**Hand-over after the visit: folding mini camera quadcopter**

The customer is a consumer brand that sells gadgets and toys and has them made under contract. They want a pocket camera drone for families, who will fly it indoors and in the garden in dry, calm air. They forecast 200,000 a year.

What they told me:

- Folded, with its propellers on, it goes into their existing gift tin: 85 x 70 x 36 mm inside. Open, it stays within 130 x 130 mm over the turning propellers.
- Flying mass is under 50 g.
- It folds and opens by hand, without tools or loose parts. The arms must not fold up in flight.
- Supply is 3.7 V. Their safety file is written for about 14 W in hover, and the box will promise 0.13 h of hovering on a charge.
- Spare packs are sold separately. A child changes the pack without tools and may carry it in a pocket with keys. It charges off the aircraft on the brand's USB lead, which ends in two 1 mm pins at 3 mm pitch.
- 720p video goes to a phone over Wi-Fi at 10 m. The typical shot is children on the lawn 8 m ahead, seen from 3 m up.
- Their own 2.4 GHz handset must keep control at 40 m. With the sticks released, the aircraft holds its height.
- It survives a 50 g landing flat on its feet, 10 N at the end of an arm that is already open, and a 30 N thumb push on the battery.
- No wires in sight.

The price aim is 11 US dollars ex works with one pack and no handset. They will compare us on that first.

Our maker is an ordinary toy-electronics contractor: toolroom, moulding, board assembly, painting, pad printing, welding and packing in house. Outside suppliers cover stampings, springs, die castings, turned parts, foam and rubber, motors, cells and radio modules.

# The design

**Getting four rotors into the tin**

The tin and the battery set the layout. Hovering at 14 W for 0.13 h takes 1.8 Wh, or 0.49 Ah at 3.7 V. That is one 500 mAh lithium polymer pouch, 8 x 18 x 42 mm with its protection board. In a closed case it becomes 48 x 21 x 11 mm, the largest thing aboard, and I build a 75 mm body round it.

The arms swing flat on upright pivots at x ±25.5 and y ±19.3 mm, with the rotors 19 mm out. If all four folded rearward, the rear blades would stick out past the tail. With the arms straight back, and the blades turned as far as the 70 mm width allows, the package would be 98 mm long. Moving the rear pivots 14 mm forward would cure that, but it shifts the middle of the rotors 7 mm forward, away from the heavy battery. So the front arms fold rearward by 119° and the rear ones forward by 123°, and the motor pods meet in a 26 mm waist, 13 mm apart. With the blades parked 27° aslant, neighbours lie 7.1 mm apart, and a 6 mm blade passes beside the next. Folded, I get 75 x 62 x 32.3 mm.

Open, the arms stand at 58.5° to the body. The rotors sit on a 71 mm square, and the 43.6 mm propellers sweep 115 mm overall.

**Lift and current**

At 44 g each rotor lifts 11 g. Through a 43.6 mm disc that takes √(0.108/(2 × 1.2 × 0.00149)) = 5.5 m/s of downwash, or 0.6 W of ideal power. A small brushed motor at 0.9 A draws 3.3 W for it, which is poor and leaves no power in hand.

A geared 55 mm propeller would cut the ideal power by a fifth and still fit the tin. It would also add a gear pair, a second shaft and bearings, four times over. Brushless motors would need six transistors each instead of one. At 11 dollars both lose, so each propeller is pressed straight onto the 0.8 mm shaft of a 6 x 17 mm coreless motor. I estimate 16 g of lift at the motor's rated 1.4 A and 0.95 mN·m, about 1.45 times hover; whether that is enough in calm air is to be tested.

Flat out, the aircraft takes 4 × 1.4 A plus 0.24 A for electronics, about 5.8 A. The pack's protection trips at 8 A and its connector carries 9 A. A motor surge can reach 4.4 A through a plug rated at 1.5 A. The firmware therefore reads a shunt under each transistor, cuts the motor back to 1.5 A after 0.1 s, and stops all four if one is blocked.

**A hinge with wires through it**

Each arm's root is a ring between an ear of the lower shell and an ear of the upper. Tightening the screw until the ring rubs would need no extra features, but that friction depends on the screwdriver and fades as plastic creeps. Instead the screw clamps the upper ear onto a 2.9 mm boss, and the 4.0 mm ring turns freely in a 4.25 mm gap.

A spring tongue cut in the arm's floor holds the position. It is 1.3 mm thick and carries a 0.6 mm ridge that drops into grooves in the lower ear. A steel spring would do the same, at four more parts per aircraft. Climbing out lifts the ridge by 0.35 mm, at about 1.3 N. On a 45° flank with friction of 0.35, that is 2.7 N at 3.8 mm, or 10 mN·m. The motor's reaction is 0.95 mN·m running and 3 in a surge. The open groove lies 0.2 mm beyond the stop, so the ridge never quite settles and keeps the arm pressed on the stop without rattle.

The two 0.5 mm motor leads rise in the pod, run inside the beam and pass round the boss. Folding wraps them at a radius of 1.8 mm and takes up about 4 mm, which slack loops in the body supply. To lay leads in a channel I need it open, so each arm is two mouldings split along the beam. The lower one holds motor and foot. The upper one closes the channel and keeps the motor down. A step at the root, a peg and a clip join them.

**Body, pack and camera**

The pack slides in from the tail and its end completes the tail. A belly hatch would add a door and a catch. A latch on the pack's lid hooks behind the upper shell, and a lip underneath gives a finger something to pull. The pack carries the recessed half of the connector, so keys cannot bridge it. The flight board lies 0.4 mm above the pack. Its barometer, for holding height, sits under foam against gusts from the rotors. A 30 mm wire, a quarter wave at 2.4 GHz, runs forward under the crown.

From 3 m up, a point 8 m ahead lies about 20° down, so the camera is fixed at 20°. A tilting mount would add friction parts and a setting to lose.

**Materials and tools**

At 200,000 sets, everything plastic is injection moulded. Shells, arms, camera housing and battery case are ABS. It is cheap, holds size, flexes enough for clips and welds well. Polycarbonate is tougher but dearer. The propellers are PA6, because thin ABS blades would snap on furniture. Both shells part near the seam at z 19.6 mm, and all their features open along the draw, so neither needs a slide. I spend one slide on the battery lid, under its latch.

**Building and mending it**

The Wi-Fi module and camera go into the lower shell. Each arm, with its motor, goes on its boss in the open position; the leads are laid round the boss in plain sight, and the arm cover clips on. Then come the flight board with two screws, the plugs, the upper shell with the foam, and four pivot screws. The propellers and battery go on last. Those four screws reopen the body, and every motor unplugs.

**Check against the brief**

- Tin: met, 75 x 62 x 32.3 mm in 85 x 70 x 36 mm with the blades parked aslant. Open size: met, 115 x 115 mm in 130 x 130 mm.
- Mass: met, 44 g estimated against 50 g.
- Folding by hand without tools: met, with about 0.5 N at the pod. Arms staying open: met on paper, 10 against 3 mN·m. I estimate some 30 MPa at the tongue's neck and up to 40 at its root each time, which is about ABS's yield, so the ridge must be lower or the root wider, and its life is then to be tested.
- 3.7 V: met. Hover power: 3.84 A gives 14.2 W, right at the figure. Time: 0.5/3.84 = 0.13 h, with nothing in reserve. Both are to be tested, and the time is the likeliest miss. A cell yields less than its rating at such a current, so I must ask the customer whether the box may promise 0.1 h, which takes 0.38 Ah, or 77% of the rating.
- Pack change without tools: met, with about 8 N on the latch; a child's pull against the connector's grip is to be tested. Pocket safety: met, as the contacts lie in 1 mm holes. The charging pins fit, but the pack has no charge control, so I must ask the customer whether the lead stops at 4.2 V. Nothing on the pack keeps the pins from going in reversed. A reversed lead drains the cell and would then charge it backward, which can start a fire. So I order a protection board that opens at 2.5 V and stays open while the pins are reversed. Until it opens, up to 8 A can flow through the lead, so the trial must cover the lead's heat too. The latch bends to an estimated 31 MPa at a full press, so its life is to be tested.
- Video at 10 m, control at 40 m and height hold: to be tested. The camera's aim is met.
- Landing: 50 g at the 50 g mass limit is 6.1 N a foot on average, and 6.7 N at the rear, where the battery lies. I estimate 2.1 MPa in the arm for each newton, so 14 MPa; to be tested. The same landing on one foot exceeds 20 N and would bend the arm; to survive it, the beam must be deeper.
- 10 N on an open arm: 190 N·mm over a 3 mm lever puts 63 N on the stop, a mean of 15 MPa if the lower ear takes it alone. The stop's corner sees more, and 10 N upward puts 21 MPa in the arm, so both are to be tested.
- 30 N on the battery: two posts take 15 N each, 5.5 mm above the floor, or about 19 MPa at their feet. For a straight push that is half of ABS's yield, but the feet have no fillet, so it isn't shown to hold. A crooked one that lands on a single post gives 38 MPa, close to yield, so the feet must be thicker and filleted, then tested.
- No wires in sight: missed. A close look finds the leads under the motor, through the slots at the foot of each pod, beside the pivots, through the gaps between the ears, and from below, through the slit round each spring tongue. The slots must be closed, if the motor then stays cool enough; for the gaps and slits, which the arms need, the leads are black, and I must ask the customer whether that will do. A red dot on the plug marks each clockwise motor.
- Price: not costed, so parts and tools must be quoted before release. Brushed direct drive, one main resin, moulded springs and slide-free shells serve it.

The battery also leaves the centre of mass about 3.3 mm aft. Rear rotors carry about 12 g and front ones 10, so the rear pair has less lift in hand. Their 16 g is 1.33 times hover; if that proves too little on a low cell, the pivots must move aft. With no stop circuit apart from the firmware, a hung controller would leave the propellers running, and a blocked motor's 4.4 A won't trip the pack. So a separate one-shot timer, restarted by the control loop every 10 ms, holds on a transistor in the supply to all four motors. If the restarts stop, it cuts them off after 0.1 s. These parts are about 1 mm high and go under the board's front end, where 2.6 mm is free above the Wi-Fi aerial.

The model that follows still has the slots in the pods, the overstressed spring tongues and the thin battery posts. Next:

1. Try both electrical safeguards, the one-shot timer and the pack's protection against reversed pins; release waits for them.
2. Measure a motor's heat in a closed pod, then redraw the arm with its tongue, and the battery posts; release waits for this too.
3. Get the customer's three answers before leads, cells and boxes are ordered.

design.py (build123d, millimetres) builds the pieces and their assembly, and ends with product, the parts list, where each made piece names the folder of its shop programs. Its other words: bodies: what moves as one, the first standing still; joins: how the copies of a body hold; joints: a tree, each at 0 in the pose drawn; after: joints that move first; holds_by: the pair that keeps a setting, or hand, or load; flexible: thin and springy; stops: copies that meet at the end of a range; followers: pushed along until they touch; cables: drawn only; order: each copy with the way it comes from, and how far; show: about six seconds of the product at work; comes_out: pulls right out; limbs: a latch, tab or flap that bends as part of its piece; yearly: how many are made in a year; spec: the ratings, loads, sizes and flows of such a product; drives: what moves each axis; tools: tool points with their payload; balances: it walks, flies, swims or balances. Part 1 of 2:

FILE: design.py
"""Folding mini camera quadcopter: the nose points to -x, the left side is -y, and the four foot pins stand on z = 0."""

from functools import cache
from math import cos, hypot, radians, sin, tan

from build123d import *


UP = (Align.CENTER, Align.CENTER, Align.MIN)
DOWN = (Align.CENTER, Align.CENTER, Align.MAX)
SIDES = (1, -1)

# Body. An outline is a list of corners (x, y, radius) along the right side, from nose to tail.
WALL = 1.1
SEAM = 19.6
REVEAL_H, REVEAL_DEEP = 0.2, 0.12  # the fine groove along the seam of the body and of each arm
BELLY = 8.5
BELLY_EDGE = 1.4
FLOOR = BELLY + WALL
SHELL_DRAFT = 1.5
NOSE, TAIL = -37.5, 37.5
WAIST = 13.0
BODY = [(NOSE - 0.2, 0, 60), (-37.0, 10.4, 1.5), (-30.4, 15.1, 2), (-8.2, 15.1, 2), (-5.2, WAIST, 1.5), (6.2, WAIST, 12), (12.8, 15.5, 14), (36.1, 13.2, 3.2), (TAIL, 5.4, 10)]
TAIL_TUCK = (35.6, 12.6, 3.2)  # the tail corner at the belly, kept full for the wall beside the battery
SPINE = [(-45, 20), (-9.5, 20), (-5, 12.7), (8, 12.0), (42, 10.5)]  # the raised back, which runs on between the hips
HIPS = [(3.5, 10.5), (11, 15.6), (11, 20), (42, 20)]
HIP_TOP, HIP_RAKE, HIP_SLOPE = 28.0, 2, 13  # ridge height at x = 0; degrees of fall to the tail and to the side
LEDGE_TOP, LEDGE_SLOPE = 21.5, 35
CROWN = [(-39, 11.4, 26.4), (-26, 8.4, 28.3), (-13, 7.8, 28.9), (0, 7.6, 28.8), (13, 7.4, 28.0), (26, 7.2, 26.8), (39, 7.0, 25.3)]  # x, half width, height of its edge
CROWN_RISE, FLANK_SLOPE = 0.5, 15
COVE_W, COVE_DROP, COVE_SAG = 2.0, 1.1, 0.15  # the hollow between crown and flank
CHIN, CHIN_X, CHIN_RAKE = 17.7, -31.4, 25  # underside of the nose; the wall below it leans back

# Details of the back
BUTTON_X, BUTTON_D, BUTTON_SLIT = 8.1, 6.8, 0.7
TONGUE_W, TONGUE_ROOT = 4.0, 14.6
TONGUE_T = 0.9  # the neck is thinned from inside: 1% strain at a full press
PUSHER_X, PUSHER_D, PUSHER_GAP = 6.9, 1.6, 0.1  # far from the root, to spare the tongue
SYMBOL_D, GROOVE_W, GROOVE_DEEP = 4.4, 0.4, 0.25
VENT_X, VENT_L, VENT_W = 27.4, 6.8, 11.6
VENT_SLOTS, VENT_PITCH, VENT_SLOT_W, GRILLE_L, GRILLE_W = 5, 1.8, 0.8, 4.1, 8.6
NOTCH_X, NOTCH_W = 33.0, 10.6

# Folds, given for the rear right corner; the other three are its mirror images
PIVOT_X, PIVOT_Y = 25.5, 19.3
OPEN = 58.5  # from the body's axis
FOLD_FRONT, FOLD_REAR = 119, 123
EAR = [(16.4, 12, 0), (21.3, 23.1, 1.2), (25.0, 24.3, 1.5), (29.2, 23.0, 1.5), (31.1, 20.5, 1.1), (29.6, 12, 0)]
EAR_RIB = [(19.5, 12, 0), (24.2, 21.6, 2), (28.2, 21.6, 2), (25.9, 12, 0)]  # the raised rib that carries the screw
EAR_BOTTOM, EAR_SEAT, EAR_ROOF, EAR_TOP, EAR_CHAMFER, EAR_RIB_TOP = 15.8, 17.5, 21.75, 23.3, 0.7, 23.7
WINDOW_X, WINDOW_END, FRAME_W, FRAME_Y = 17.6, 28.7, 1.2, 15.5
STOP_FROM, STOP_FOOT = 1.7, 0.2  # where the open stop begins, along the arm's flank, and the chamfer at its foot
SCREW_SEAT = 23.5
BOSS_D, BOSS_SOCKET, PILOT_D = 2.9, 0.4, 1.15
PIVOT_PLAY = 0.2
RIDGE_L, RIDGE_H, RIDGE_LAND, RIDGE_RAMP = 1.2, 0.6, 0.5, 45  # the detent's ridge
DETENT_W, DETENT_TIP, DETENT_ROOT, DETENT_SLIT = 2.0, 3.2, 12.0, 0.6  # its spring tongue
DETENT_NECK_X, DETENT_NECK_W, FLARE_R, FLARE_TURN = DETENT_ROOT - 0.8, 2.4, 1.5, 25  # the ridge also bends the tongue sideways, so it widens and flares into its root
DETENT_PRELOAD = 0.2  # the open groove lies so far past the stop: the ridge stays on its flank, and presses the arm on the stop

# Arms and pods
ARM_L, ARM_W, ARM_BOTTOM, ARM_TOP, ARM_WALL = 19.0, 6.0, 17.7, 21.7, 1.05
ARM_FLOOR, ARM_CEILING = ARM_BOTTOM + 1.3, ARM_TOP - ARM_WALL
ROOT_D, ROOT_FLAT, LEAD_GATE = 6.4, 3.0, -0.3  # behind LEAD_GATE the root is open for the leads
EYE_D = BOSS_D + PIVOT_PLAY
SADDLE_T, SADDLE_W = 1.1, 2.6  # a round-backed pillar behind the eye props the open root, and the leads wrap it as the arm folds
KEY_X, KEY_PLAY, PEG_X, PEG_D, PEG_BOSS = 2.2, 0.04, 13.7, 1.6, 2.4  # a step in the seam at the root and a peg at the pod key the halves into one beam
SPINE_W, SPINE_END = 1.2, 8.0
POD_D, POD_BOTTOM, POD_DRAFT = 8.4, 6.1, 0.8
POD_FLAT, POD_FLAT_W = 4.6, 5.6
RIM_D, RIM_H, RIM_GAP = 9.5, 0.7, 6.2
CAP_TOP, CAP_HOLE = 26.6, 5.0
STEP_D, STEP_BOTTOM, FOOT_D = 5.0, 3.6, 2.3
SLOT_W, SLOT_TOP = 1.8, 13.4
CLIP_SPAN, CLIP_WINDOW = 30, 16  # degrees to each side; the legs between them have the least wall
CLIP_T, CLIP_TOP, CLIP_BOTTOM, CLIP_BAR, CLIP_IN = 1.0, 23.4, 17.2, 1.0, POD_D / 2 + 0.1
CLIP_ROOT, CLIP_RELIEF = 22.4, 2  # up to here the cap's wall is open behind each leg, and by so many degrees beside it, so that it bends over 4.5 mm
CLIP_CATCH, CLIP_PLAY, LUG_W = 0.3, 0.1, 2.2

# Motors and propellers
MOTOR_D, MOTOR_L, MOTOR_SEAT = 6.0, 17.0, 8.4
MOTOR_TOP = MOTOR_SEAT + MOTOR_L
SHAFT_D, SHAFT_OUT, MOTOR_NOSE = 0.8, 5.0, 2.2
MOTOR_GRIP, GRIP_L, MOTOR_PLAY, LEAD_D = 0.1, 4.5, 0.2, 0.5
HUB_BORE, CRUSH_D, SHAFT_GRIP = 0.86, 0.3, 0.1  # the bore is clear, and three crush ribs in it grip the shaft
HUB_D, HUB_NECK_D, HUB_TOP, HUB_STEP, HUB_BOTTOM, HUB_VENT = 3.4, 3.1, 32.3, 29.3, 26.4, 0.55
SHAFT_TOP = MOTOR_TOP + SHAFT_OUT
BLADE_Z = 30.6
BLADE = [(1.0, 2.2), (2.5, 3.4), (5, 4.3), (8, 5.2), (11, 5.8), (14, 6.0), (17, 5.6), (19.5, 4.5), (21, 3.0), (21.8, 1.0)]  # radius, width in plan
BLADE_PITCH, BLADE_TWIST = 26, 0.65  # degrees at the axis, and less for each mm of radius
BLADE_T, BLADE_EDGE, BLADE_CAMBER = 0.65, 0.3, 0.025  # thickness

# Camera
LENS_AT, LENS_TILT = (-32.0, 0, 14.7), 20
BARREL_W, BARREL_UP, BARREL_DOWN, BARREL_R, BARREL_FRONT, BARREL_BACK = 10.4, 4.6, 5.4, 2.4, 2.4, 3.3
BEZEL_D, LENS_RING_D, LENS_HOLE = 7.6, 6.0, 3.6
DRUM_D, DRUM_END, DRUM_GROOVES = 6.0, 8.0, (6.1, 7.1)
CHEEK_D, CHEEK_Y = 6.4, 10.8
TRUNNION_H, TRUNNION_L, CAMERA_PLAY, CAMERA_GRIP = 4.2, 1.3, 0.1, 0.04  # flat trunnions, wedged in upright slots, fix the aim
TRUNNION_W = TRUNNION_H * tan(radians(LENS_TILT))  # their diagonal lies in the parting of the mould
CAMERA_W, CAMERA_H, CAMERA_SEAT = 6.5, 2.8, 0.8

# Battery
PACK_L, PACK_W, PACK_H, PACK_WALL = 48, 21, 11, 1.05
PACK_FRONT, PACK_TOP = TAIL - PACK_L, FLOOR + PACK_H
PACK_SEAM = PACK_TOP - PACK_WALL
PACK = [(PACK_FRONT, PACK_W / 2, 1.5), (36.3, PACK_W / 2, 1.5), (TAIL, 5.4, 10)]
BAY_PLAY, BAY_TOP = 0.2, PACK_TOP + 0.3
BAY_SIDE = PACK_W / 2 + BAY_PLAY
LATCH_W, LATCH_PAD, LATCH_END, LATCH_SLOT_Y = 9.6, 23.4, TAIL - 0.1, 3.3
NAIL_RIDGE, PAD_RIBS = (1.0, 0.6), (34.0, 34.8, 35.6)  # width and height of the pad's rim; its grip ribs
LATCH_FOOT, LATCH_ROOT, LATCH_T, LATCH_RAMP = 21.4, 22.9, 1.5, 29.0  # the latch stands above the closed lid, and tapers to its tip
LATCH_GAP, LATCH_CATCH, LATCH_PLAY, LATCH_PRESS = 0.25, 0.6, 0.35, 6.5  # under the shell's wall, behind it, end play, and degrees of stroke
LATCH_X, LATCH_TOP = NOTCH_X - WALL - LATCH_PLAY, LATCH_PAD + LATCH_GAP + LATCH_CATCH
PULL_W, PULL_T, PULL_H, PULL_NOTCH = 9.0, 1.3, 2.2, 29.0  # a finger lip under the pack, in a notch of the belly
LID_LIP, LID_TAB = 0.9, 4.0
DIRECTOR_W, DIRECTOR_H = 0.4, 0.3  # the ridge that melts in the ultrasonic weld
CELL_L, CELL_W, CELL_T, CELL_X, CELL_TAPE = 42, 18, 8, 14.3, 0.1  # with its protection board; 0.8 is left above it for swelling
CELL_BOARD = (4, 15, 3.8)
CONTACT_W, CONTACT_H, CONTACT_L, CONTACT_PITCH, CONTACT_D = 6.4, 3.4, 3.6, 3.0, 1.0
FLANGE_X, FLANGE_T = PACK_WALL + 0.07, 0.8
CONTACT_Z = PACK_SEAM - CONTACT_H / 2

# Boards and their seats
BOARD_Z, BOARD_T = 21.0, 0.8
BOARD_TOP = BOARD_Z + BOARD_T
BOARD_END = 21.0
BOARD = [(-23.5, 13.2, 1), (-15.2, 13.2, 1), (-12.5, 10.5, 1), (10, 10.5, 1), (12.7, 13.2, 1), (BOARD_END, 13.2, 0.5)]
POST_X, POST_Y, POST_D, BOARD_HOLE = -12.15, 8.4, 3.2, 1.5
RIB_T, LEDGE_X, BOARD_PLAY = 1.05, 14.2, 0.15
LEDGE_END = 13.8  # above the seam the board's ledge stops short of the upper shell's wall
FRONT_GUIDE, TAIL_GUIDES, RAIL_Y, ROOF_RAIL_Y = -3, (30.5, 32.7), 11.8, 10.5
TROUGH_END = (23.0, 27.5)  # the lead trough behind each side rail ends aslant: at the floor, and at the window's sill
LIGHTS_X, LIGHTS_Y = (-20.5, 19.2), 12.3  # under the board, in the arms' windows
HEADER_X, HEADER_HOLE, HEADER_GAP = PACK_FRONT - 1.7, 1.2, 0.3
FRONT_SOCKET, REAR_SOCKET = (-20, 8.2), (16.3, 5.7)  # the front pair faces the nose, the rear pair outward
BAROMETER_AT, FOAM_W, FOAM_T, FOAM_CORNER = (1.6, -7.7), 4.5, 3, 0.5
BAROMETER, FOAM_SQUEEZE = (2.5, 2.0, 0.95), 0.85
FOAM_Z = BOARD_TOP + BAROMETER[2] - FOAM_SQUEEZE
AERIAL_AT, AERIAL_D, AERIAL_L, AERIAL_UP = (-7.6, 4.4), 0.6, 30, 4
WIFI_X, WIFI_L, WIFI_W, WIFI_Z = -20, 11, 22, 10.5
SWITCH_W, SWITCH_H, SWITCH_BODY, SWITCH_BUTTON, SWITCH_TRAVEL = 6, 5, 3.5, 3.5, 0.25
MOTOR_PLUG, WIFI_PLUG = (4.3, 3.4), (5.0, 2.9)  # width and height of their sockets
SOCKET_BACK, SOCKET_MOUTH, PLUG_END = -1.6, 2.6, 3.6
SCREW_D, SCREW_HEAD, SCREW_HEAD_H, PIVOT_SCREW_L, BOARD_SCREW_L = 1.4, 2.7, 1.15, 6, 5

# The four corners: x side, y side, fold, and the angle at which the propeller stands
CORNERS = {"front left": (-1, -1, FOLD_FRONT, -53), "front right": (-1, 1, FOLD_FRONT, 40), "rear left": (1, -1, FOLD_REAR, 48), "rear right": (1, 1, FOLD_REAR, -50)}


def slope(degrees):
    return tan(radians(degrees))


def both_sides(half):
    return [*half, *((x, -y, *r) for x, y, *r in reversed(half) if y)]


def outline(corners, inset=0.0, z=0.0):
    """A face inside corners that run clockwise, its edges moved in by inset and its corners rounded."""
    points, runs = [Vector(c[0], c[1], z) for c in corners], []
    for k, corner in enumerate(corners):
        into, onward = (points[k] - points[k - 1]).normalized(), (points[(k + 1) % len(points)] - points[k]).normalized()
        mitre = Vector(into.Y + onward.Y, -into.X - onward.X) / (1 + into.dot(onward))
        tip, convex = points[k] + mitre * inset, 1 if into.cross(onward).Z < 0 else -1
        radius = max(corner[2] - convex * inset, 0.2) if len(corner) > 2 and corner[2] else 0
        reach = radius * slope(into.get_angle(onward) / 2)
        runs.append((tip - into * reach, tip + (mitre - mitre.normalized()) * radius * convex, tip + onward * reach) if radius else (tip,))
    edges = []
    for run, following in zip(runs, runs[1:] + runs[:1]):
        edges += [Edge.make_three_point_arc(*run)] if len(run) > 1 else []
        edges.append(Edge.make_line(run[-1], following[0]))
    return Face(Wire(edges))


def drafted(corners, start, end, draft=0.0, inset=0.0):
    """A prism that has its outline at height start, and narrows by the draft toward end."""
    with BuildPart() as prism:
        if draft:
            loft([outline(corners, inset, start), outline(corners, inset + abs(end - start) * slope(draft), end)], ruled=True)
        else:
            extrude(outline(corners, inset, start), amount=end - start, dir=(0, 0, 1))
    return prism.part


def rectangle(x0, x1, y0, y1, radius=0):
    return [(x0, y0, radius), (x0, y1, radius), (x1, y1, radius), (x1, y0, radius)]


def across(profile, y0, y1):
    """A side view of (x, z) corners, drawn across from y0 to y1."""
    with BuildPart() as prism:
        with BuildSketch(Plane.XZ.offset(-y0)):
            Polygon(*profile, align=None)
        extrude(amount=y1 - y0, dir=(0, 1, 0))
    return prism.part


def taper(diameter, start, end, draft, at=(0, 0)):
    """An upright pin that has its diameter at height start, and narrows by the draft toward end."""
    radii = [diameter / 2, diameter / 2 - abs(end - start) * slope(draft)][:: 1 if end > start else -1]
    return Solid.make_cone(*radii, abs(end - start), Plane((*at, min(start, end))))


def four(shape):
    right = [shape, shape.mirror(Plane.YZ)]
    return [*right, *(s.mirror(Plane.XZ) for s in right)]


def pair(shape):
    return [shape, shape.mirror(Plane.XZ)]


# ---------------------------------------------------------------- skin

@cache
def roof(inset=0.0):
    """All that lies under the crown and its two sloping flanks."""
    sections, reach = [], 18
    for x, half, z in CROWN:
        z -= inset / cos(radians(FLANK_SLOPE))
        half -= inset * 0.2
        foot = z - COVE_DROP
        eave = foot - (reach - half - COVE_W) * slope(FLANK_SLOPE)
        coves = [Edge.make_three_point_arc((x, s * half, z), (x, s * (half + COVE_W / 2), z - COVE_DROP / 2 - COVE_SAG), (x, s * (half + COVE_W), foot)) for s in SIDES]
        flanks = Wire.make_polygon([(x, half + COVE_W, foot), (x, reach, eave), (x, reach, BELLY), (x, -reach, BELLY), (x, -reach, eave), (x, -half - COVE_W, foot)], close=False)
        sections.append(Wire([Edge.make_three_point_arc((x, -half, z), (x, 0, z + CROWN_RISE), (x, half, z)), coves[0], *flanks.edges(), coves[1]]))
    return Solid.make_loft(sections)


def gable(ridge, fall, rake=0):
    """All that lies under two planes which fall from a ridge along x."""
    with BuildPart() as solid:
        with BuildSketch(Plane.YZ.offset(-50)):
            top = ridge + 50 * slope(rake)
            Polygon((0, top), (-19, top - 19 * slope(fall)), (-19, 0), (19, 0), (19, top - 19 * slope(fall)), align=None)
        extrude(amount=100, dir=(1, 0, -slope(rake)))
    return solid.part


@cache
def back(inset=0.0):
    """The upper shell as one solid; with an inset, the room inside it, which runs on below the seam."""
    low = SEAM - 2
    with BuildPart() as body:
        add(drafted(both_sides(SPINE), low, 31, SHELL_DRAFT, inset) & roof(inset))
        add(drafted(both_sides(HIPS), low, 27, SHELL_DRAFT, inset) & gable(HIP_TOP - inset, HIP_SLOPE, HIP_RAKE))
        add(drafted(rectangle(-8, 10, -16, 16), low, LEDGE_TOP + 1.2 - inset) & gable(LEDGE_TOP + WAIST * slope(LEDGE_SLOPE) - inset / cos(radians(LEDGE_SLOPE)), LEDGE_SLOPE))
        add(drafted(both_sides(BODY), SEAM - inset, 31, SHELL_DRAFT, inset), mode=Mode.INTERSECT)
    return body.part


@cache
def belly(inset=0.0):
    """The lower shell as one solid; with an inset, the room inside it, which runs on above the seam."""
    chin, chin_x = CHIN + inset, CHIN_X + inset * (1 / cos(radians(CHIN_RAKE)) - slope(CHIN_RAKE))
    with BuildPart() as body:
        tucked = both_sides([*BODY[:-2], TAIL_TUCK, BODY[-1]])
        loft([outline(both_sides(BODY), inset, SEAM + inset / 10), outline(tucked, inset + (SEAM - BELLY - inset) * slope(SHELL_DRAFT), BELLY + inset)], ruled=True)
        add(across([(-45, 0), (chin_x + chin * slope(CHIN_RAKE), 0), (chin_x, chin), (-45, chin)], -20, 20), mode=Mode.SUBTRACT)
        fillet(body.faces().sort_by(Axis.Z)[0].edges(), BELLY_EDGE - inset * 0.9)
    return body.part


def on_flank(along):
    """A point on the outer flank of the open rear right arm."""
    return tuple(Vector(PIVOT_X, PIVOT_Y) + Vector(along, -ARM_W / 2).rotate(Axis.Z, OPEN))[:2]


def ear_pocket(start, end):
    """The room in which an arm swings, from its open side to its chamfered floor; the wall that it leaves on the ear is the open stop."""
    corners, foot = [(WINDOW_X, 12), (WINDOW_X, 27), on_flank(10), on_flank(STOP_FROM), (WINDOW_END, 12)], end - STOP_FOOT if end > start else end + STOP_FOOT
    return drafted(corners, start, foot) + drafted(corners, foot, end, 45)


def ear(end):
    return drafted(EAR, SEAM, end, SHELL_DRAFT)


def chamfered_ear(end):
    edge = end - EAR_CHAMFER if end > SEAM else end + EAR_CHAMFER
    return ear(edge) + drafted(EAR, edge, end, 45, abs(edge - SEAM) * slope(SHELL_DRAFT))


def seam_reveal():
    return drafted(both_sides(BODY), SEAM, SEAM + REVEAL_H, inset=-1) - drafted(both_sides(BODY), SEAM, SEAM + REVEAL_H, inset=REVEAL_DEEP)


def window_frame(end):
    return drafted(rectangle(WINDOW_X - FRAME_W, WINDOW_X + 0.6, 13, FRAME_Y, 0.4), SEAM, end, SHELL_DRAFT)


def engraved(sketch):
    """A shallow groove that follows the crown."""
    with BuildPart() as groove:
        extrude(sketch.moved(Pos(0, 0, 24)), amount=7, dir=(0, 0, 1))
        add(roof(GROOVE_DEEP), mode=Mode.SUBTRACT)
    return groove.part


def tail_notch(inset=0.0):
    return drafted(rectangle(NOTCH_X - inset, 42, -NOTCH_W / 2 - inset, NOTCH_W / 2 + inset, 0.4 + inset), 28, SEAM - 1, 0 if inset else 0.5)


def bay(start, top):
    """The battery's way, from start out through the tail."""
    half = BAY_SIDE + (top - FLOOR) * slope(0.6)
    with BuildPart() as way:
        with BuildSketch(Plane.YZ.offset(start)):
            Polygon((-BAY_SIDE, FLOOR), (BAY_SIDE, FLOOR), (half, top), (-half, top), align=None)
        extrude(amount=60 - start)
    return way.part


def bay_mouth(top):
    return bay(NOTCH_X - 1.5, top)


def make_upper_shell():
    with BuildSketch() as symbol:
        with Locations((BUTTON_X, 0)):
            Circle((SYMBOL_D + GROOVE_W) / 2)
            Circle((SYMBOL_D - GROOVE_W) / 2, mode=Mode.SUBTRACT)
        with Locations((BUTTON_X - SYMBOL_D / 2, 0)):
            Rectangle(2, 2.6, mode=Mode.SUBTRACT)
        with Locations((BUTTON_X - 1.3, 0)):
            SlotOverall(2.6, GROOVE_W)
    with BuildSketch() as oval:
        with Locations((VENT_X, 0)):
            Ellipse(VENT_L / 2, VENT_W / 2)
            Ellipse(VENT_L / 2 - GROOVE_W, VENT_W / 2 - GROOVE_W, mode=Mode.SUBTRACT)
    with BuildPart() as shell:
        add(back())
        add(seam_reveal(), mode=Mode.SUBTRACT)
        # chamfered ears, each with a raised rib in which its screw is sunk
        add(four(chamfered_ear(EAR_TOP)) + four(window_frame(EAR_TOP - EAR_CHAMFER + 0.2)))
        add(four(drafted(EAR_RIB, EAR_TOP, EAR_RIB_TOP, 25)))
        with Locations((0, 0, SCREW_SEAT)):
            with GridLocations(2 * PIVOT_X, 2 * PIVOT_Y, 2, 2):
                Cylinder(SCREW_HEAD / 2 + 0.1, 1, align=UP, mode=Mode.SUBTRACT)
        add(back(WALL), mode=Mode.SUBTRACT)
        add(four(ear_pocket(SEAM - 1, EAR_ROOF)), mode=Mode.SUBTRACT)
        with Locations((0, 0, EAR_ROOF)):
            with GridLocations(2 * PIVOT_X, 2 * PIVOT_Y, 2, 2):
                Cylinder(EYE_D / 2, BOSS_SOCKET, align=UP, mode=Mode.SUBTRACT)
                Cylinder((SCREW_D + 0.2) / 2, 3, align=UP, mode=Mode.SUBTRACT)
        # tail: a walled notch for the battery's latch, which catches behind its front wall
        add(tail_notch(WALL) & back(WALL / 2) & drafted(rectangle(0, 45, -20, 20), BAY_TOP, 30))
        add(tail_notch(), mode=Mode.SUBTRACT)
        add(drafted(rectangle(NOTCH_X - 2, NOTCH_X + 1, -NOTCH_W / 2 + 0.1, NOTCH_W / 2 - 0.1), SEAM, LATCH_PAD + LATCH_GAP), mode=Mode.SUBTRACT)
        add(bay_mouth(BAY_TOP), mode=Mode.SUBTRACT)
        # roof rails that lead the battery from the mouth under the board, and shut the bay off from the lead troughs
        add(pair(drafted(rectangle(BOARD_END + 0.3, TAIL, ROOF_RAIL_Y - RIB_T, ROOF_RAIL_Y), BAY_TOP, 28, -0.5) & back(WALL / 2)))
        # ribs that keep the board on its ledges and the camera in its cradle, and the button's pusher
        add(pair(drafted(rectangle(LEDGE_X - RIB_T / 2, LEDGE_X + RIB_T / 2, 11.2, 14.6), BOARD_TOP + BOARD_PLAY, 25, -0.5) & back(WALL / 2)))
        add(pair(drafted(rectangle(LENS_AT[0] - 1.5, LENS_AT[0] + 1.5, DRUM_END - 1.3, DRUM_END - 1.3 + RIB_T), LENS_AT[2] + DRUM_D / 2 - CAMERA_GRIP, 30, -0.5) & roof(WALL / 2)))
        add(taper(PUSHER_D, BOARD_TOP + SWITCH_H + PUSHER_GAP, 28.3, -2, (PUSHER_X, 0)))
        # a ring that presses the foam on the barometer
        add((taper(FOAM_W - 0.1, FOAM_Z + FOAM_T, 30, -0.5, BAROMETER_AT) - taper(FOAM_W - 0.1 - 2 * RIB_T, FOAM_Z, 30, 0.5, BAROMETER_AT)) & roof(WALL / 2))
        # button tongue and vent
        with BuildSketch(Plane.XY.offset(25)):
            with Locations((BUTTON_X, 0)):
                Circle(BUTTON_D / 2 + BUTTON_SLIT)
            with Locations(*[((BUTTON_X + TONGUE_ROOT) / 2, s * (TONGUE_W + BUTTON_SLIT) / 2) for s in SIDES]):
                SlotOverall(TONGUE_ROOT - BUTTON_X, BUTTON_SLIT)
            with Locations((BUTTON_X, 0)):
                Circle(BUTTON_D / 2, mode=Mode.SUBTRACT)
                Rectangle(TONGUE_ROOT, TONGUE_W, align=(Align.MIN, Align.CENTER), mode=Mode.SUBTRACT)
        extrude(amount=5, mode=Mode.SUBTRACT)
        add(drafted(rectangle(BUTTON_X + SYMBOL_D / 2 + 0.7, TONGUE_ROOT + 0.5, -(TONGUE_W + BUTTON_SLIT) / 2, (TONGUE_W + BUTTON_SLIT) / 2), 25, 30) & roof(TONGUE_T), mode=Mode.SUBTRACT)
        with BuildSketch(Plane(origin=(VENT_X, 0, 25))):
            with GridLocations(0, VENT_PITCH, 1, VENT_SLOTS):
                Rectangle(VENT_L, VENT_SLOT_W)
            Ellipse(GRILLE_L / 2, GRILLE_W / 2, mode=Mode.INTERSECT)
        extrude(amount=5, mode=Mode.SUBTRACT)
        add([engraved(symbol.sketch), engraved(oval.sketch)], mode=Mode.SUBTRACT)
    return shell.part


def lens_frame():
    """The camera's own axes: z looks out through the lens, y runs across the nose."""
    return Location(LENS_AT, (0, -90 - LENS_TILT, 0))


def barrel_outline():
    return rectangle(-BARREL_DOWN, BARREL_UP, -BARREL_W / 2, BARREL_W / 2, BARREL_R)


def between_cheeks():
    return drafted(rectangle(-40, -25, -DRUM_END - 0.05, DRUM_END + 0.05), LENS_AT[2] - CHEEK_D / 2 - 0.2, SEAM + 2, -0.7)


def camera_well():
    """The way down which the camera housing drops into its cradle."""
    x, _, z = LENS_AT
    half, rear = BARREL_W / 2 + CAMERA_PLAY, (x + 8 * cos(radians(LENS_TILT)), z + 8 * sin(radians(LENS_TILT)))
    with BuildPart() as well:
        add(lens_frame() * drafted(barrel_outline(), 0, -8, inset=-CAMERA_PLAY))
        add(across([(x, z), rear, (rear[0], SEAM + 1), (x, SEAM + 1)], -half, half))
        add(drafted(rectangle(x - 4, x + 6, -12, 12), z - 2, SEAM + 1, -0.7) & between_cheeks())
    return well.part


def trunnions(width, reach):
    """A bar across the nose, tapered toward its foot; its two ends are the flat trunnions."""
    x, _, z = LENS_AT
    half, lean = width / 2, TRUNNION_H / 2 * slope(1)
    return across([(x - half + lean, z - TRUNNION_H / 2), (x + half - lean, z - TRUNNION_H / 2), (x + half + lean, z + TRUNNION_H / 2), (x - half - lean, z + TRUNNION_H / 2)], -reach, reach)


def trunnion_slots():
    x, _, z = LENS_AT
    reach, width = DRUM_END + TRUNNION_L + CAMERA_PLAY, TRUNNION_W - CAMERA_GRIP
    half, top = width / 2 + TRUNNION_H / 2 * slope(1), z + TRUNNION_H / 2
    with BuildPart() as slots:
        add([trunnions(width, CHEEK_Y), across([(x - half, top), (x + half, top), (x + half + 0.7, SEAM + 1), (x - half - 0.7, SEAM + 1)], -CHEEK_Y, CHEEK_Y)])
        add(drafted(rectangle(x - 3, x + 3, -reach, reach), z - TRUNNION_H, SEAM + 2, -0.6), mode=Mode.INTERSECT)
    return slots.part


def pull_notch():
    return drafted(rectangle(PULL_NOTCH, 45, -NOTCH_W / 2, NOTCH_W / 2, 3), FLOOR + 0.5, BELLY - 0.5, -3)


def battery_guides():
    """Along one side of the bay: a rail up to the board, with the rear leads' trough behind it, and ribs before and after it."""
    inner = BAY_SIDE - 0.3
    with BuildPart() as guides:
        add(drafted(rectangle(LEDGE_X - RIB_T / 2, WINDOW_END, inner, RAIL_Y), BOARD_Z, FLOOR - 0.3, -0.5))
        add(drafted(rectangle(LEDGE_X - RIB_T / 2, LEDGE_X + RIB_T / 2, inner, LEDGE_END), SEAM, BOARD_Z, 0.5))
        ribs = [drafted(rectangle(at - RIB_T / 2, at + RIB_T / 2, inner, 16), SEAM, FLOOR - 0.3, -0.5) for at in (LEDGE_X, *TAIL_GUIDES)]
        ramp = drafted([(FRONT_GUIDE - RIB_T, inner), (FRONT_GUIDE - RIB_T, WAIST), (FRONT_GUIDE + 4, WAIST), (FRONT_GUIDE - 0.6, inner)], SEAM, FLOOR - 0.3, -0.5)
        end = across([(TROUGH_END[0], FLOOR - 0.3), (WINDOW_END, FLOOR - 0.3), (WINDOW_END, EAR_SEAT), (TROUGH_END[1], EAR_SEAT)], inner, 16)
        add([rib & belly(WALL / 2) for rib in (*ribs, ramp, end)])
    return guides.part


def post_core():
    return taper(1.8, BELLY - 1, BOARD_Z - BOARD_SCREW_L - 1.6, 1, (POST_X, POST_Y))


def detent_ridge(longer=0.0):
    """The ridge under an arm's tongue; a longer one cuts its groove in the ear."""
    half, flank = RIDGE_LAND / 2, RIDGE_H / slope(RIDGE_RAMP)
    with BuildPart() as ridge:
        with BuildSketch(Plane.YZ.offset(DETENT_TIP - longer)):
            Polygon((-half, ARM_BOTTOM - RIDGE_H), (half, ARM_BOTTOM - RIDGE_H), (half + flank, ARM_BOTTOM), (-half - flank, ARM_BOTTOM), align=None)
            fillet(vertices().group_by(Axis.Y)[0], 0.15)
        extrude(amount=RIDGE_L + 2 * longer)
    return ridge.part


def make_lower_shell():
    x, _, z = LENS_AT
    with BuildPart() as cheek:
        with BuildSketch(Plane.XZ.offset(-DRUM_END)):
            with Locations((x, z)):
                Circle(CHEEK_D / 2)
                Rectangle(CHEEK_D, CHIN + 0.5 - z, align=(Align.CENTER, Align.MIN))
        extrude(amount=CHEEK_Y, dir=(0, 1, 0))
        add(drafted(rectangle(-40, -25, 0, CHEEK_Y), CHIN + 1, BELLY, 1), mode=Mode.INTERSECT)
        fillet(cheek.faces().sort_by(Axis.Y)[-1].edges().sort_by(Axis.Z)[:-1], 0.6)
        add(between_cheeks(), mode=Mode.SUBTRACT)
    with BuildPart() as shell:
        add(belly())
        add(four(chamfered_ear(EAR_BOTTOM)) + four(window_frame(EAR_BOTTOM + EAR_CHAMFER - 0.2)))
        add(belly(WALL), mode=Mode.SUBTRACT)
        add(four(ear_pocket(SEAM + 1, EAR_SEAT)), mode=Mode.SUBTRACT)
        # battery guides, which also carry the board's rear end, and the notch for a finger under the battery
        add(pair(battery_guides()))
        add([bay(PACK_FRONT, BOARD_Z + 1), pull_notch()], mode=Mode.SUBTRACT)
        # cheeks, with the camera's cradle between them
        add(camera_well(), mode=Mode.SUBTRACT)
        add(pair(cheek.part))
        add(trunnion_slots(), mode=Mode.SUBTRACT)
        # pivot bosses, and a groove at each end of every fold
        with BuildPart(mode=Mode.PRIVATE) as boss:
            add(taper(BOSS_D, EAR_SEAT, EAR_ROOF + BOSS_SOCKET, 0.5, (PIVOT_X, PIVOT_Y)))
            chamfer(boss.faces().sort_by(Axis.Z)[-1].edges(), 0.3)
        add(four(boss.part))
        add(four(taper(PILOT_D, EAR_ROOF + BOSS_SOCKET, EAR_BOTTOM, 0.5, (PIVOT_X, PIVOT_Y))), mode=Mode.SUBTRACT)
        for corner, (sx, sy, fold, _) in CORNERS.items():
            places = arm_place(corner) * Pos(0, -sx * sy * DETENT_PRELOAD), arm_place(corner, fold)
            add([place * detent_ridge(0.6) for place in places], mode=Mode.SUBTRACT)
        # the board's posts, which also stop the battery
        add(pair(taper(POST_D, BOARD_Z, FLOOR - 0.3, -1, (POST_X, POST_Y))))
        add(pair(post_core()), mode=Mode.SUBTRACT)
        add(pair(taper(PILOT_D, BOARD_Z, BOARD_Z - BOARD_SCREW_L - 0.5, 0.5, (POST_X, POST_Y))), mode=Mode.SUBTRACT)
        # stepped rests and cooling slots for the Wi-Fi module
        add(pair(drafted(rectangle(WIFI_X - 3.5, WIFI_X + 3.5, WIFI_W / 2 - 3, WIFI_W / 2 - 3 + RIB_T), WIFI_Z, FLOOR - 0.3, -1)))
        add(pair(drafted(rectangle(WIFI_X - RIB_T / 2, WIFI_X + RIB_T / 2, WIFI_W / 2 + 0.2, 16), WIFI_Z + 1.5, FLOOR - 0.3, -1) & belly(WALL / 2)))
        with BuildSketch(Plane.XY.offset(BELLY)):
            with Locations((WIFI_X, 0)):
                with GridLocations(0, 2.6, 1, 5):
                    SlotOverall(7, 1.1)
        extrude(amount=WALL, mode=Mode.SUBTRACT)
    return shell.part


def drum_core():
    return drafted(rectangle(-1.3, 1.3, 1.1 - DRUM_END, DRUM_END - 1.1, 0.4), CAMERA_SEAT + 0.2, -BARREL_BACK - 1, -1)


def make_camera_housing():
    with BuildPart() as housing:
        add([drafted(barrel_outline(), 0, end, 1) for end in (BARREL_FRONT, -BARREL_BACK)])
        fillet(housing.faces().sort_by(Axis.Z)[-1].edges(), 0.3)
        # a ribbed drum and a trunnion on each side
        with BuildSketch():
            edge = [(0, BARREL_W / 2 - 0.7), (DRUM_D / 2, BARREL_W / 2 - 0.6)]
            for y in DRUM_GROOVES:
                edge += [(DRUM_D / 2, y - 0.22), (DRUM_D / 2 - 0.3, y - 0.15), (DRUM_D / 2 - 0.3, y + 0.15), (DRUM_D / 2, y + 0.22)]
            edge += [(DRUM_D / 2, DRUM_END - 0.05), (0, DRUM_END)]
            Polygon(*edge, align=None)
            mirror(about=Plane.XZ)
        revolve(axis=Axis.Y)
        add(lens_frame().inverse() * trunnions(TRUNNION_W, DRUM_END + TRUNNION_L))
        # bezel, lens ring and hood
        with BuildSketch(Plane.XZ):
            z = BARREL_FRONT
            Polygon((0, z + 0.1), (BEZEL_D / 2 + 0.05, z + 0.1), (BEZEL_D / 2 - 0.05, z - 0.5), (LENS_RING_D / 2 + 0.25, z - 0.5), (LENS_RING_D / 2 + 0.15, z - 0.1), (LENS_RING_D / 2 - 0.3, z - 0.1),
                    (LENS_HOLE / 2, z - 0.9), (LENS_HOLE / 2, 0), (0, 0), align=None)
        revolve(axis=Axis.Z, mode=Mode.SUBTRACT)
        # square seat for the camera
        half = CAMERA_W / 2 + 0.05
        add(drafted(rectangle(-half, half, -half, half, 0.4), CAMERA_SEAT, -BARREL_BACK - 1, -1), mode=Mode.SUBTRACT)
        add(drum_core(), mode=Mode.SUBTRACT)
    return housing.part


# ---------------------------------------------------------------- arms

def beam(start, end):
    """One half of an arm's beam, with its round root; a flat on that keeps the gate's stub inside the circle."""
    with BuildPart() as half:
        with BuildSketch(Plane.XY.offset(start)):
            Circle(ROOT_D / 2)
            Rectangle(ARM_L - 2.4, ARM_W, align=(Align.MIN, Align.CENTER))
        extrude(amount=end - start, dir=(0, 0, 1))
        fillet(half.faces().sort_by(Axis.Z)[-1 if end > start else 0].edges(), 0.3)
        split(bisect_by=Plane.YZ.offset(-ROOT_FLAT))
    return half.part


def lead_way(end, width, more=0.0):
    """The leads' room from the seam to end: along the beam and round the boss."""
    with BuildPart() as way:
        with BuildSketch(Plane.XY.offset(SEAM)):
            Circle(ROOT_D / 2 - ARM_WALL + more)
            Rectangle(ARM_L - 3.2, width + 2 * more, align=(Align.MIN, Align.CENTER))
            with Locations((DETENT_NECK_X, 0)):
                Rectangle(ARM_L - 3.2 - DETENT_NECK_X, ARM_W - 2 * (ARM_WALL - more), align=(Align.MIN, Align.CENTER))
        extrude(amount=end - SEAM, dir=(0, 0, 1))
    return way.part


def lead_gate():
    """The open back of the root, some of which faces the body at every angle of the fold."""
    return drafted(rectangle(-ARM_L, LEAD_GATE, -ARM_L, ARM_L), ARM_FLOOR, ARM_CEILING)


def root_step(play=0.0):
    """At the root the side walls belong to the lower half, up to the ceiling; the cover's walls butt on them."""
    return across([(-ARM_L, SEAM), (KEY_X + play + 0.1, SEAM), (KEY_X + play, ARM_CEILING), (-ARM_L, ARM_CEILING)], -ARM_L, ARM_L)


def pod_section(z, diameter, flat, width, corner):
    with BuildSketch(Plane(origin=(ARM_L, 0, z))) as section:
        Circle(diameter / 2)
        RectangleRounded(flat, width, corner, align=(Align.MAX, Align.CENTER))
    return section.sketch.face()


def pod_skin(end):
    """The pod from the seam to end: round, with a flat that faces the arm and hides the leads."""
    less, way = abs(end - SEAM) * slope(POD_DRAFT), 1 if end > SEAM else -1
    with BuildPart() as skin:
        loft([pod_section(z, POD_D - 2 * k, POD_FLAT - k, POD_FLAT_W - 2 * k, 0.8 - k) for z, k in ((SEAM, 0), (end - way * 0.25, less), (end, less + 0.2))], ruled=True)
    return skin.part


def pod_bore(rows):
    """The inside of a pod through rows of height, bore and the draft's step: the motor's room, with a corner for each lead."""
    with BuildPart() as bore:
        loft([pod_section(z, d, POD_FLAT - ARM_WALL - k, POD_FLAT_W - 2 * (ARM_WALL + k), 0.3) for z, d, k in rows], ruled=True)
    return bore.part


def rim(end):
    with BuildPart() as collar:
        add(taper(RIM_D, SEAM, end, 8, (ARM_L, 0)))
        add(drafted(rectangle(0, ARM_L - 3, -6, 6), SEAM, end), mode=Mode.SUBTRACT)
        add(drafted(rectangle(ARM_L, 30, -RIM_GAP / 2, RIM_GAP / 2), SEAM, end), mode=Mode.SUBTRACT)
    return collar.part


@cache
def pod_room():
    """The lower pod's inside, with room under the motor for the leads."""
    with BuildPart() as room:
        add(pod_bore([(POD_BOTTOM + WALL, MOTOR_D, 0.18), (SEAM - 0.3, MOTOR_D + 0.24, 0), (SEAM, MOTOR_D + 0.6, -0.05)]))
        add(taper(STEP_D - 2 * ARM_WALL - 0.1, POD_BOTTOM + WALL, STEP_BOTTOM + WALL, 2, (ARM_L, 0)))
    return room.part


def pod_slots():
    with BuildPart() as slot:
        with BuildSketch(Plane.YZ.offset(STEP_D / 2)):
            Polygon((-SLOT_W / 2 - 0.1, POD_BOTTOM - 0.1), (SLOT_W / 2 + 0.1, POD_BOTTOM - 0.1), (SLOT_W / 2 - 0.1, SLOT_TOP), (-SLOT_W / 2 + 0.1, SLOT_TOP), align=None)
            fillet(vertices().group_by(Axis.Y)[-1], 0.6)
        extrude(amount=3)
    return [Location((ARM_L, 0, 0), turn) * slot.part for turn in (0, 120, 240)]


def make_arm():
    with BuildPart() as lug:
        with BuildSketch(Plane.XZ):
            out, catch = CLIP_IN + CLIP_CATCH, CLIP_BOTTOM + CLIP_BAR + CLIP_PLAY
            Polygon((POD_D / 2 - 0.4, catch), (out, catch), (out, catch + 0.4), (POD_D / 2, SEAM), (POD_D / 2 - 0.4, SEAM), align=None)
        revolve(axis=Axis.Z)
        add(drafted(rectangle(0, 6, -LUG_W / 2, LUG_W / 2), 0, 30), mode=Mode.INTERSECT)
    with BuildPart() as arm:
        add([beam(SEAM, ARM_BOTTOM), pod_skin(POD_BOTTOM), rim(SEAM - RIM_H), lug.part.moved(Pos(ARM_L, 0))])
        # stepped foot
        with BuildPart(mode=Mode.PRIVATE) as foot:
            add(taper(STEP_D, POD_BOTTOM, STEP_BOTTOM, 1, (ARM_L, 0)))
            fillet(foot.faces().sort_by(Axis.Z)[0].edges(), 0.3)
            add(taper(FOOT_D + 0.05, STEP_BOTTOM, 0, 1, (ARM_L, 0)))
            fillet(foot.faces().sort_by(Axis.Z)[0].edges(), 0.85)
        add(foot.part)
        # the way of the leads, and three stepped ribs between the slots that seat and grip the motor
        add(beam(SEAM, ARM_TOP) & root_step())
        add([*(lead_way(end, DETENT_W + 2 * DETENT_SLIT) for end in (ARM_FLOOR, ARM_TOP)), pod_room()], mode=Mode.SUBTRACT)
        add(lead_gate(), mode=Mode.SUBTRACT)
        for turn, reach in ((60, 3.4), (180, 3.8), (300, 3.4)):
            with Locations(Location((ARM_L, 0, 0), turn)):
                add(drafted(rectangle(2.1, reach, -RIB_T / 2 - 0.1, RIB_T / 2 + 0.1), POD_BOTTOM + 0.8, MOTOR_SEAT, 1))
                crest, top = rectangle((MOTOR_D - MOTOR_GRIP) / 2, reach, -RIB_T / 2, RIB_T / 2), MOTOR_SEAT + GRIP_L
                add([drafted(crest, MOTOR_SEAT, top), drafted(crest, top, top + 0.8, 10)])
        add(pod_slots(), mode=Mode.SUBTRACT)
        # the leads' saddle, the pivot's eye and the peg's hole
        with BuildSketch(Plane(origin=(-SADDLE_T, 0, ARM_FLOOR))):
            Circle(EYE_D / 2)
            Rectangle(EYE_D, SADDLE_W, mode=Mode.INTERSECT)
        extrude(amount=ARM_CEILING - ARM_FLOOR)
        with Locations(Location((0, 0, ARM_BOTTOM), (180, 0, 0))):
            CounterSinkHole(EYE_D / 2, EYE_D / 2 + 0.3, ARM_TOP - ARM_BOTTOM, 90)
        with Locations((PEG_X, 0, ARM_FLOOR)):
            Hole((PEG_D + KEY_PLAY) / 2, 2)
        # the detent's spring tongue, in a slit with round ends and corners, and its ridge
        with BuildSketch(Plane.XY.offset(ARM_BOTTOM)):
            with BuildLine():
                tongue = Polyline((DETENT_TIP, 0), (DETENT_TIP, DETENT_W / 2), (DETENT_NECK_X, DETENT_NECK_W / 2))
                flare = JernArc(tongue @ 1, tongue % 1, FLARE_R, FLARE_TURN)
                end = JernArc(flare @ 1, flare % 1, DETENT_SLIT / 2, 180 - FLARE_TURN)
                FilletPolyline(end @ 1, (DETENT_TIP - DETENT_SLIT, DETENT_W / 2 + DETENT_SLIT), (DETENT_TIP - DETENT_SLIT, 0), radius=DETENT_SLIT + 0.2)
                mirror(about=Plane.XZ)
            make_face()
        extrude(amount=SEAM - ARM_BOTTOM, dir=(0, 0, 1), mode=Mode.SUBTRACT)
        add(detent_ridge())
    return arm.part


def beam_reveals():
    return pair(drafted(rectangle(KEY_X, ARM_L - POD_FLAT + 0.6, ARM_W / 2 - REVEAL_DEEP, ARM_W / 2 + 1), SEAM, SEAM + REVEAL_H))


def cap_room():
    return pod_bore([(SEAM, MOTOR_D + 0.25, 0), (MOTOR_TOP + MOTOR_PLAY, MOTOR_D + 0.15, 0.09)])


def sector(first, last, start, end, draft=0.0):
    """A wedge of the pod's wall and the room outside it, between two angles from the arm's axis."""
    corners = [Vector(reach, 0).rotate(Axis.Z, turn) for reach, turn in ((2, first), (2, last), (POD_D, last), (POD_D, first))]
    return drafted([(ARM_L + c.X, c.Y) for c in corners], start, end, draft)


def clip_window(top):
    return sector(-CLIP_WINDOW, CLIP_WINDOW, CLIP_BOTTOM + CLIP_BAR, top, -0.5)


def clip_reliefs():
    """The openings in the cap's wall behind the clip's legs."""
    return pair(sector(CLIP_WINDOW - CLIP_RELIEF, CLIP_SPAN + CLIP_RELIEF, SEAM, CLIP_ROOT, 0.5))


def make_arm_cover():
    with BuildPart() as clip:
        with BuildSketch(Plane.XZ):
            lean = (CLIP_ROOT - CLIP_BOTTOM) * slope(0.5)
            with Locations((ARM_L, 0)):
                Polygon((CLIP_IN + 0.25, CLIP_BOTTOM), (CLIP_IN + CLIP_T, CLIP_BOTTOM), (CLIP_IN + CLIP_T - lean, CLIP_ROOT), (CLIP_IN - 0.3, CLIP_TOP), (CLIP_IN - 0.6, CLIP_TOP),
                        (CLIP_IN - 0.6, CLIP_ROOT), (CLIP_IN - lean, CLIP_ROOT), (CLIP_IN, CLIP_BOTTOM + 0.4), align=None)
        revolve(axis=Axis((ARM_L, 0, 0), (0, 0, 1)))
        add(sector(-CLIP_SPAN, CLIP_SPAN, CLIP_BOTTOM, 25, 0.5), mode=Mode.INTERSECT)
        add(clip_window(25), mode=Mode.SUBTRACT)
    with BuildPart() as cover:
        add(beam(SEAM, ARM_TOP))
        add(beam_reveals(), mode=Mode.SUBTRACT)
        add([pod_skin(CAP_TOP), rim(SEAM + RIM_H)])
        add(clip_reliefs(), mode=Mode.SUBTRACT)
        add(clip.part)
        with Locations((ARM_L, 0, CAP_TOP)):
            Hole(CAP_HOLE / 2, 2)
        # the way of the leads, a spine, the pivot's eye and the peg
        add([lead_way(ARM_CEILING, ARM_W - 2 * ARM_WALL), cap_room()], mode=Mode.SUBTRACT)
        add(root_step(KEY_PLAY), mode=Mode.SUBTRACT)
        add(drafted(rectangle(KEY_X - 0.2, SPINE_END, -SPINE_W / 2, SPINE_W / 2, 0.4), SEAM, ARM_CEILING, -1))
        with Locations(Location((0, 0, ARM_CEILING), (180, 0, 0))):
            CounterSinkHole(EYE_D / 2, EYE_D / 2 + 0.3, ARM_WALL, 90)
        add(taper(PEG_BOSS, ARM_CEILING, ARM_FLOOR + 0.1, 1, (PEG_X, 0)))
        with BuildPart() as peg:
            with Locations((PEG_X, 0, SEAM)):
                Cylinder(PEG_D / 2, SEAM - ARM_BOTTOM - 0.05, align=DOWN)
            chamfer(peg.faces().sort_by(Axis.Z)[0].edges(), 0.3)
    return cover.part


# ---------------------------------------------------------------- propellers

def blade_slope(radius):
    return slope(BLADE_PITCH - BLADE_TWIST * radius)


def blade_section(radius, width):
    """A cambered plate with bevelled edges; its high edge, toward -y, leads."""
    def at(y, lift):
        return (radius, y, BLADE_Z - y * blade_slope(radius) + lift)

    half, bevel, camber = width / 2, min(0.35, width / 4), BLADE_CAMBER * width
    thick = BLADE_T * hypot(1, blade_slope(radius))
    upper, lower = ([at(-half, s * BLADE_EDGE / 2), at(bevel - half, s * thick / 2), at(0, s * thick / 2 + camber), at(half - bevel, s * thick / 2), at(half, s * BLADE_EDGE / 2)] for s in SIDES)
    leading, trailing = Wire.make_polygon([lower[1], lower[0], upper[0], upper[1]], close=False), Wire.make_polygon([upper[3], upper[4], lower[4], lower[3]], close=False)
    return Wire([Edge.make_three_point_arc(*upper[1:4]), *trailing.edges(), Edge.make_three_point_arc(*lower[3:0:-1]), *leading.edges()])

@cache
def make_propeller_a():
    """Turns clockwise, seen from above."""
    with BuildPart() as propeller:
        add(taper(HUB_D, HUB_STEP, HUB_TOP, 0.5))
        fillet(propeller.faces().sort_by(Axis.Z)[-1].edges(), 0.4)
        add(taper(HUB_NECK_D, HUB_STEP, HUB_BOTTOM, 0.5))
        with PolarLocations(0, 2):
            add(Solid.make_loft([blade_section(*row) for row in BLADE]))
        with Locations(Location((0, 0, HUB_BOTTOM), (180, 0, 0))):
            CounterSinkHole(HUB_BORE / 2, SHAFT_D / 2 + 0.25, SHAFT_TOP - HUB_BOTTOM, 90)  # its floor stops on the shaft's end
            Hole(HUB_VENT / 2, HUB_TOP - HUB_BOTTOM)
        with BuildSketch(Plane.XY.offset(SHAFT_TOP)):
            with PolarLocations((SHAFT_D - SHAFT_GRIP + CRUSH_D) / 2, 3):
                Circle(CRUSH_D / 2)
        extrude(amount=HUB_BOTTOM + 0.6 - SHAFT_TOP)
    return propeller.part


def make_propeller_b():
    with BuildPart() as propeller:
        add(make_propeller_a().mirror(Plane.XZ))
    return propeller.part


# ---------------------------------------------------------------- battery

def make_battery_tray():
    with BuildPart() as tray:
        add(drafted(both_sides(PACK), PACK_SEAM, FLOOR, 1))
        fillet(tray.faces().sort_by(Axis.Z)[0].edges(), 0.6)
        add(drafted(both_sides(PACK), PACK_SEAM, FLOOR + PACK_WALL, 1, PACK_WALL), mode=Mode.SUBTRACT)
        fillet(tray.faces().filter_by(Axis.Z).sort_by(Axis.Z)[1].edges(), 0.25)
        # the finger lip, and notches for the socket and for the lid's tab
        with BuildPart(mode=Mode.PRIVATE) as lip:
            add(drafted(rectangle(TAIL - 0.4 - PULL_T, TAIL - 0.4, -PULL_W / 2, PULL_W / 2, 0.5), FLOOR + 0.6, FLOOR - PULL_H, 1))
            fillet(lip.faces().sort_by(Axis.Z)[0].edges(), 0.3)
        add(lip.part)
        add([socket_notch(), tab_notch()], mode=Mode.SUBTRACT)
    return tray.part


def socket_notch():
    return drafted(rectangle(PACK_FRONT - 2, PACK_FRONT + 2, -CONTACT_W / 2 - 0.02, CONTACT_W / 2 + 0.02), PACK_SEAM - CONTACT_H, PACK_SEAM + 1, -0.5)


def tab_notch():
    return drafted(rectangle(TAIL - 2, TAIL + 1, -LID_TAB / 2 - 0.05, LID_TAB / 2 + 0.05), PACK_SEAM - LID_LIP - 0.05, PACK_SEAM + 1, -3)


def latch_profile():
    """The top of the latch, from its foot over the barb and the thumb pad to the rim in which a nail hooks."""
    rim_w, rim_h = NAIL_RIDGE
    ribs = [(x + dx, LATCH_PAD + dz) for x in PAD_RIBS for dx, dz in ((-0.25, 0), (-0.1, 0.15), (0.1, 0.15), (0.25, 0))]
    return [(LATCH_FOOT, PACK_TOP - 0.2), (LATCH_FOOT + 0.05, LATCH_PAD - 0.9), (LATCH_FOOT + 1, LATCH_PAD), (LATCH_RAMP, LATCH_PAD), (LATCH_X - 0.5, LATCH_TOP), (LATCH_X, LATCH_TOP), (LATCH_X, LATCH_PAD), *ribs,
            (LATCH_END - rim_w, LATCH_PAD), (LATCH_END - rim_w, LATCH_PAD + rim_h), (LATCH_END - 0.3, LATCH_PAD + rim_h), (LATCH_END, LATCH_PAD + rim_h - 0.3)]


def latch_underside():
    """The gap under the latch opens toward the tail, for its stroke and for the mould's slide."""
    floor, under = PACK_TOP + 0.15, LATCH_PAD - LATCH_T
    return [(TAIL - 0.6, PACK_TOP - 0.2), (TAIL - 0.6, PACK_TOP), (LATCH_ROOT + 0.4, floor), (LATCH_ROOT, floor + 0.4), (LATCH_ROOT, under - 0.3), (LATCH_ROOT + 0.3, under), (LATCH_END, LATCH_PAD - PACK_WALL)]


def energy_director():
    """A ridge under the lid, on the middle of the tray's rim, that stops at the socket and at the tab. It is drawn as moulded: the weld melts it into the rim."""
    base = [outline(both_sides(PACK), (PACK_WALL + s * DIRECTOR_W) / 2, PACK_SEAM) for s in SIDES]
    tip = [outline(both_sides(PACK), PACK_WALL / 2 + s * 0.03, PACK_SEAM - DIRECTOR_H) for s in SIDES]
    with BuildPart() as ridge:
        loft([base[1], tip[1]], ruled=True)
        loft([base[0], tip[0]], ruled=True, mode=Mode.SUBTRACT)
        add([drafted(rectangle(PACK_FRONT, PACK_FRONT + CONTACT_L, -CONTACT_W / 2 - 1.1, CONTACT_W / 2 + 1.1), FLOOR, PACK_TOP), tab_notch()], mode=Mode.SUBTRACT)
    return ridge.part


def make_battery_lid():
    with BuildPart() as lid:
        add(drafted(both_sides(PACK), PACK_SEAM, PACK_TOP, 3))
        chamfer(lid.faces().sort_by(Axis.Z)[-1].edges(), 0.3)
        # two ribs back the socket's flange, and with a lip and tab at the tail they locate the lid; none lies over the cell
        back_of_flange, cell_end = PACK_FRONT + FLANGE_X + FLANGE_T + 0.03, CELL_X + CELL_L / 2
        add(pair(drafted(rectangle(back_of_flange, back_of_flange + 1.4, CONTACT_W / 2 + 0.1, PACK_W / 2 - PACK_WALL - 0.08), PACK_SEAM, PACK_SEAM - CONTACT_H, 1)))
        add(drafted(rectangle(cell_end + 0.15, TAIL - PACK_WALL - 0.05, -LID_TAB, LID_TAB), PACK_SEAM, PACK_SEAM - LID_LIP, 3))
        add(drafted(rectangle(cell_end + 0.5, TAIL - 0.05, -LID_TAB / 2, LID_TAB / 2), PACK_SEAM, PACK_SEAM - LID_LIP, 3))
        add(energy_director())
        add(across(latch_profile() + latch_underside()[::-1], -LATCH_W / 2, LATCH_W / 2))
        with BuildSketch(Plane.XY.offset(LATCH_TOP)):
            with Locations(*[(TAIL - 2.7, s * LATCH_SLOT_Y) for s in SIDES]):
                SlotOverall(3.0, 0.8)
        extrude(amount=PACK_TOP + 0.5 - LATCH_TOP, mode=Mode.SUBTRACT)
    return lid.part


# ---------------------------------------------------------------- flight board

def make_flight_board():
    with BuildPart() as board:
        extrude(outline(both_sides(BOARD)), amount=BOARD_T, dir=(0, 0, 1))
        with Locations(*[(POST_X, s * POST_Y) for s in SIDES]):
            Hole(BOARD_HOLE / 2)
        with Locations(*[(HEADER_X, s * CONTACT_PITCH / 2) for s in SIDES]):
            Hole(HEADER_HOLE / 2)
    return board.part


def make_barometer_foam():
    with BuildPart() as foam:
        with BuildSketch():
            RectangleRounded(FOAM_W, FOAM_W, FOAM_CORNER)
        extrude(amount=FOAM_T)
    return foam.part


# ---------------------------------------------------------------- bought parts

def make_motor_can():
    with BuildPart() as can:
        Cylinder(MOTOR_D / 2, MOTOR_L, align=DOWN)
        fillet(can.edges().group_by(Axis.Z)[-1], 0.3)
        Cylinder(MOTOR_NOSE / 2, 0.5, align=UP)  # the front bush
        with Locations((0, 0, -MOTOR_L)):
            Cylinder(MOTOR_D / 2 - 0.5, 0.4, align=UP, mode=Mode.SUBTRACT)  # the brush cap lies inside the rim
        with Locations((0, 0, 0.5)):
            Hole(SHAFT_D / 2 + 0.03, MOTOR_L - 1.5)
    return can.part


def make_motor_shaft():
    with BuildPart() as shaft:
        with Locations((0, 0, SHAFT_OUT)):
            Cylinder(SHAFT_D / 2, SHAFT_OUT + MOTOR_L - 2.05, align=DOWN)
        chamfer(shaft.edges().group_by(Axis.Z)[-1], 0.1)
    return shaft.part


def tapping_screw(length):
    with BuildPart() as screw:
        Cylinder(SCREW_HEAD / 2, SCREW_HEAD_H, align=UP)
        fillet(screw.edges().sort_by(Axis.Z)[-1], 0.5)
        Cylinder(SCREW_D / 2, length - 1.1, align=DOWN)
        with Locations((0, 0, -length)):
            Cone(0.15, SCREW_D / 2, 1.1, align=UP)
        for side in (Plane.XZ, Plane.YZ):
            with BuildSketch(side):
                Polygon((-0.85, SCREW_HEAD_H), (-0.25, 0.25), (0.25, 0.25), (0.85, SCREW_HEAD_H), align=None)
            extrude(amount=0.2, both=True, mode=Mode.SUBTRACT)
    return screw.part


def make_pivot_screw():
    return tapping_screw(PIVOT_SCREW_L)


def make_board_screw():
    return tapping_screw(BOARD_SCREW_L)


def make_camera_module():
    with BuildPart() as camera:
        with BuildSketch():
            RectangleRounded(CAMERA_W, CAMERA_W, 0.5)
        extrude(amount=-CAMERA_H)
        Cylinder(LENS_HOLE / 2 - 0.1, 0.8, align=UP)
        chamfer(camera.edges().sort_by(Axis.Z)[-1], 0.3)
    return camera.part


def make_wifi_module():
    with BuildPart() as module:
        Box(WIFI_L, WIFI_W, 0.8, align=UP)
        with Locations((1.2, 0, 0.8)):
            Box(7.5, 14, 1.6, align=UP)  # shield
        with Locations((-WIFI_L / 2 + 1.4, 0, 0.8)):
            Box(2.4, 8, 1, align=UP)  # ribbon socket
        with BuildLine(Plane.XZ.offset(1.5 - WIFI_W / 2)) as way:
            FilletPolyline((3, 0.8), (3, 7.5), (-6, 7.5), radius=2)
        with BuildSketch(Plane(origin=(3, WIFI_W / 2 - 1.5, 0.8))):
            Circle(0.4)
        sweep(path=way.line)  # aerial
    return module.part


def make_barometer():
    with BuildPart() as sensor:
        Box(*BAROMETER, align=UP)
    return sensor.part


def make_aerial():
    """A quarter wave of wire, lap-soldered on top of the board, that rises and runs forward under the crown."""
    radius = AERIAL_D / 2
    with BuildPart() as aerial:
        with BuildLine(Plane.XZ) as way:
            FilletPolyline((0.5, radius + 0.05), (-1.6, radius + 0.05), (-3.2, AERIAL_UP), (AERIAL_UP - AERIAL_L - 1, AERIAL_UP), radius=1.8)
        with BuildSketch(Plane.YZ.offset(0.5)):
            with Locations((0, radius + 0.05)):
                Circle(radius)
        sweep(path=way.line)
        Cylinder(0.45, radius, align=UP)  # solder
    return aerial.part


def make_cell():
    pouch = CELL_L - CELL_BOARD[0]
    with BuildPart() as cell:
        with Locations((CELL_BOARD[0] / 2, 0)):
            Box(pouch, CELL_W, CELL_T, align=UP)
        fillet(cell.edges(), 1.2)
        with Locations((-CELL_L / 2, 0, 0.3)):
            Box(CELL_BOARD[0] + 1.2, *CELL_BOARD[1:], align=(Align.MIN, Align.CENTER, Align.MIN))  # the protection board, taped on the pouch's sealed end
    return cell.part
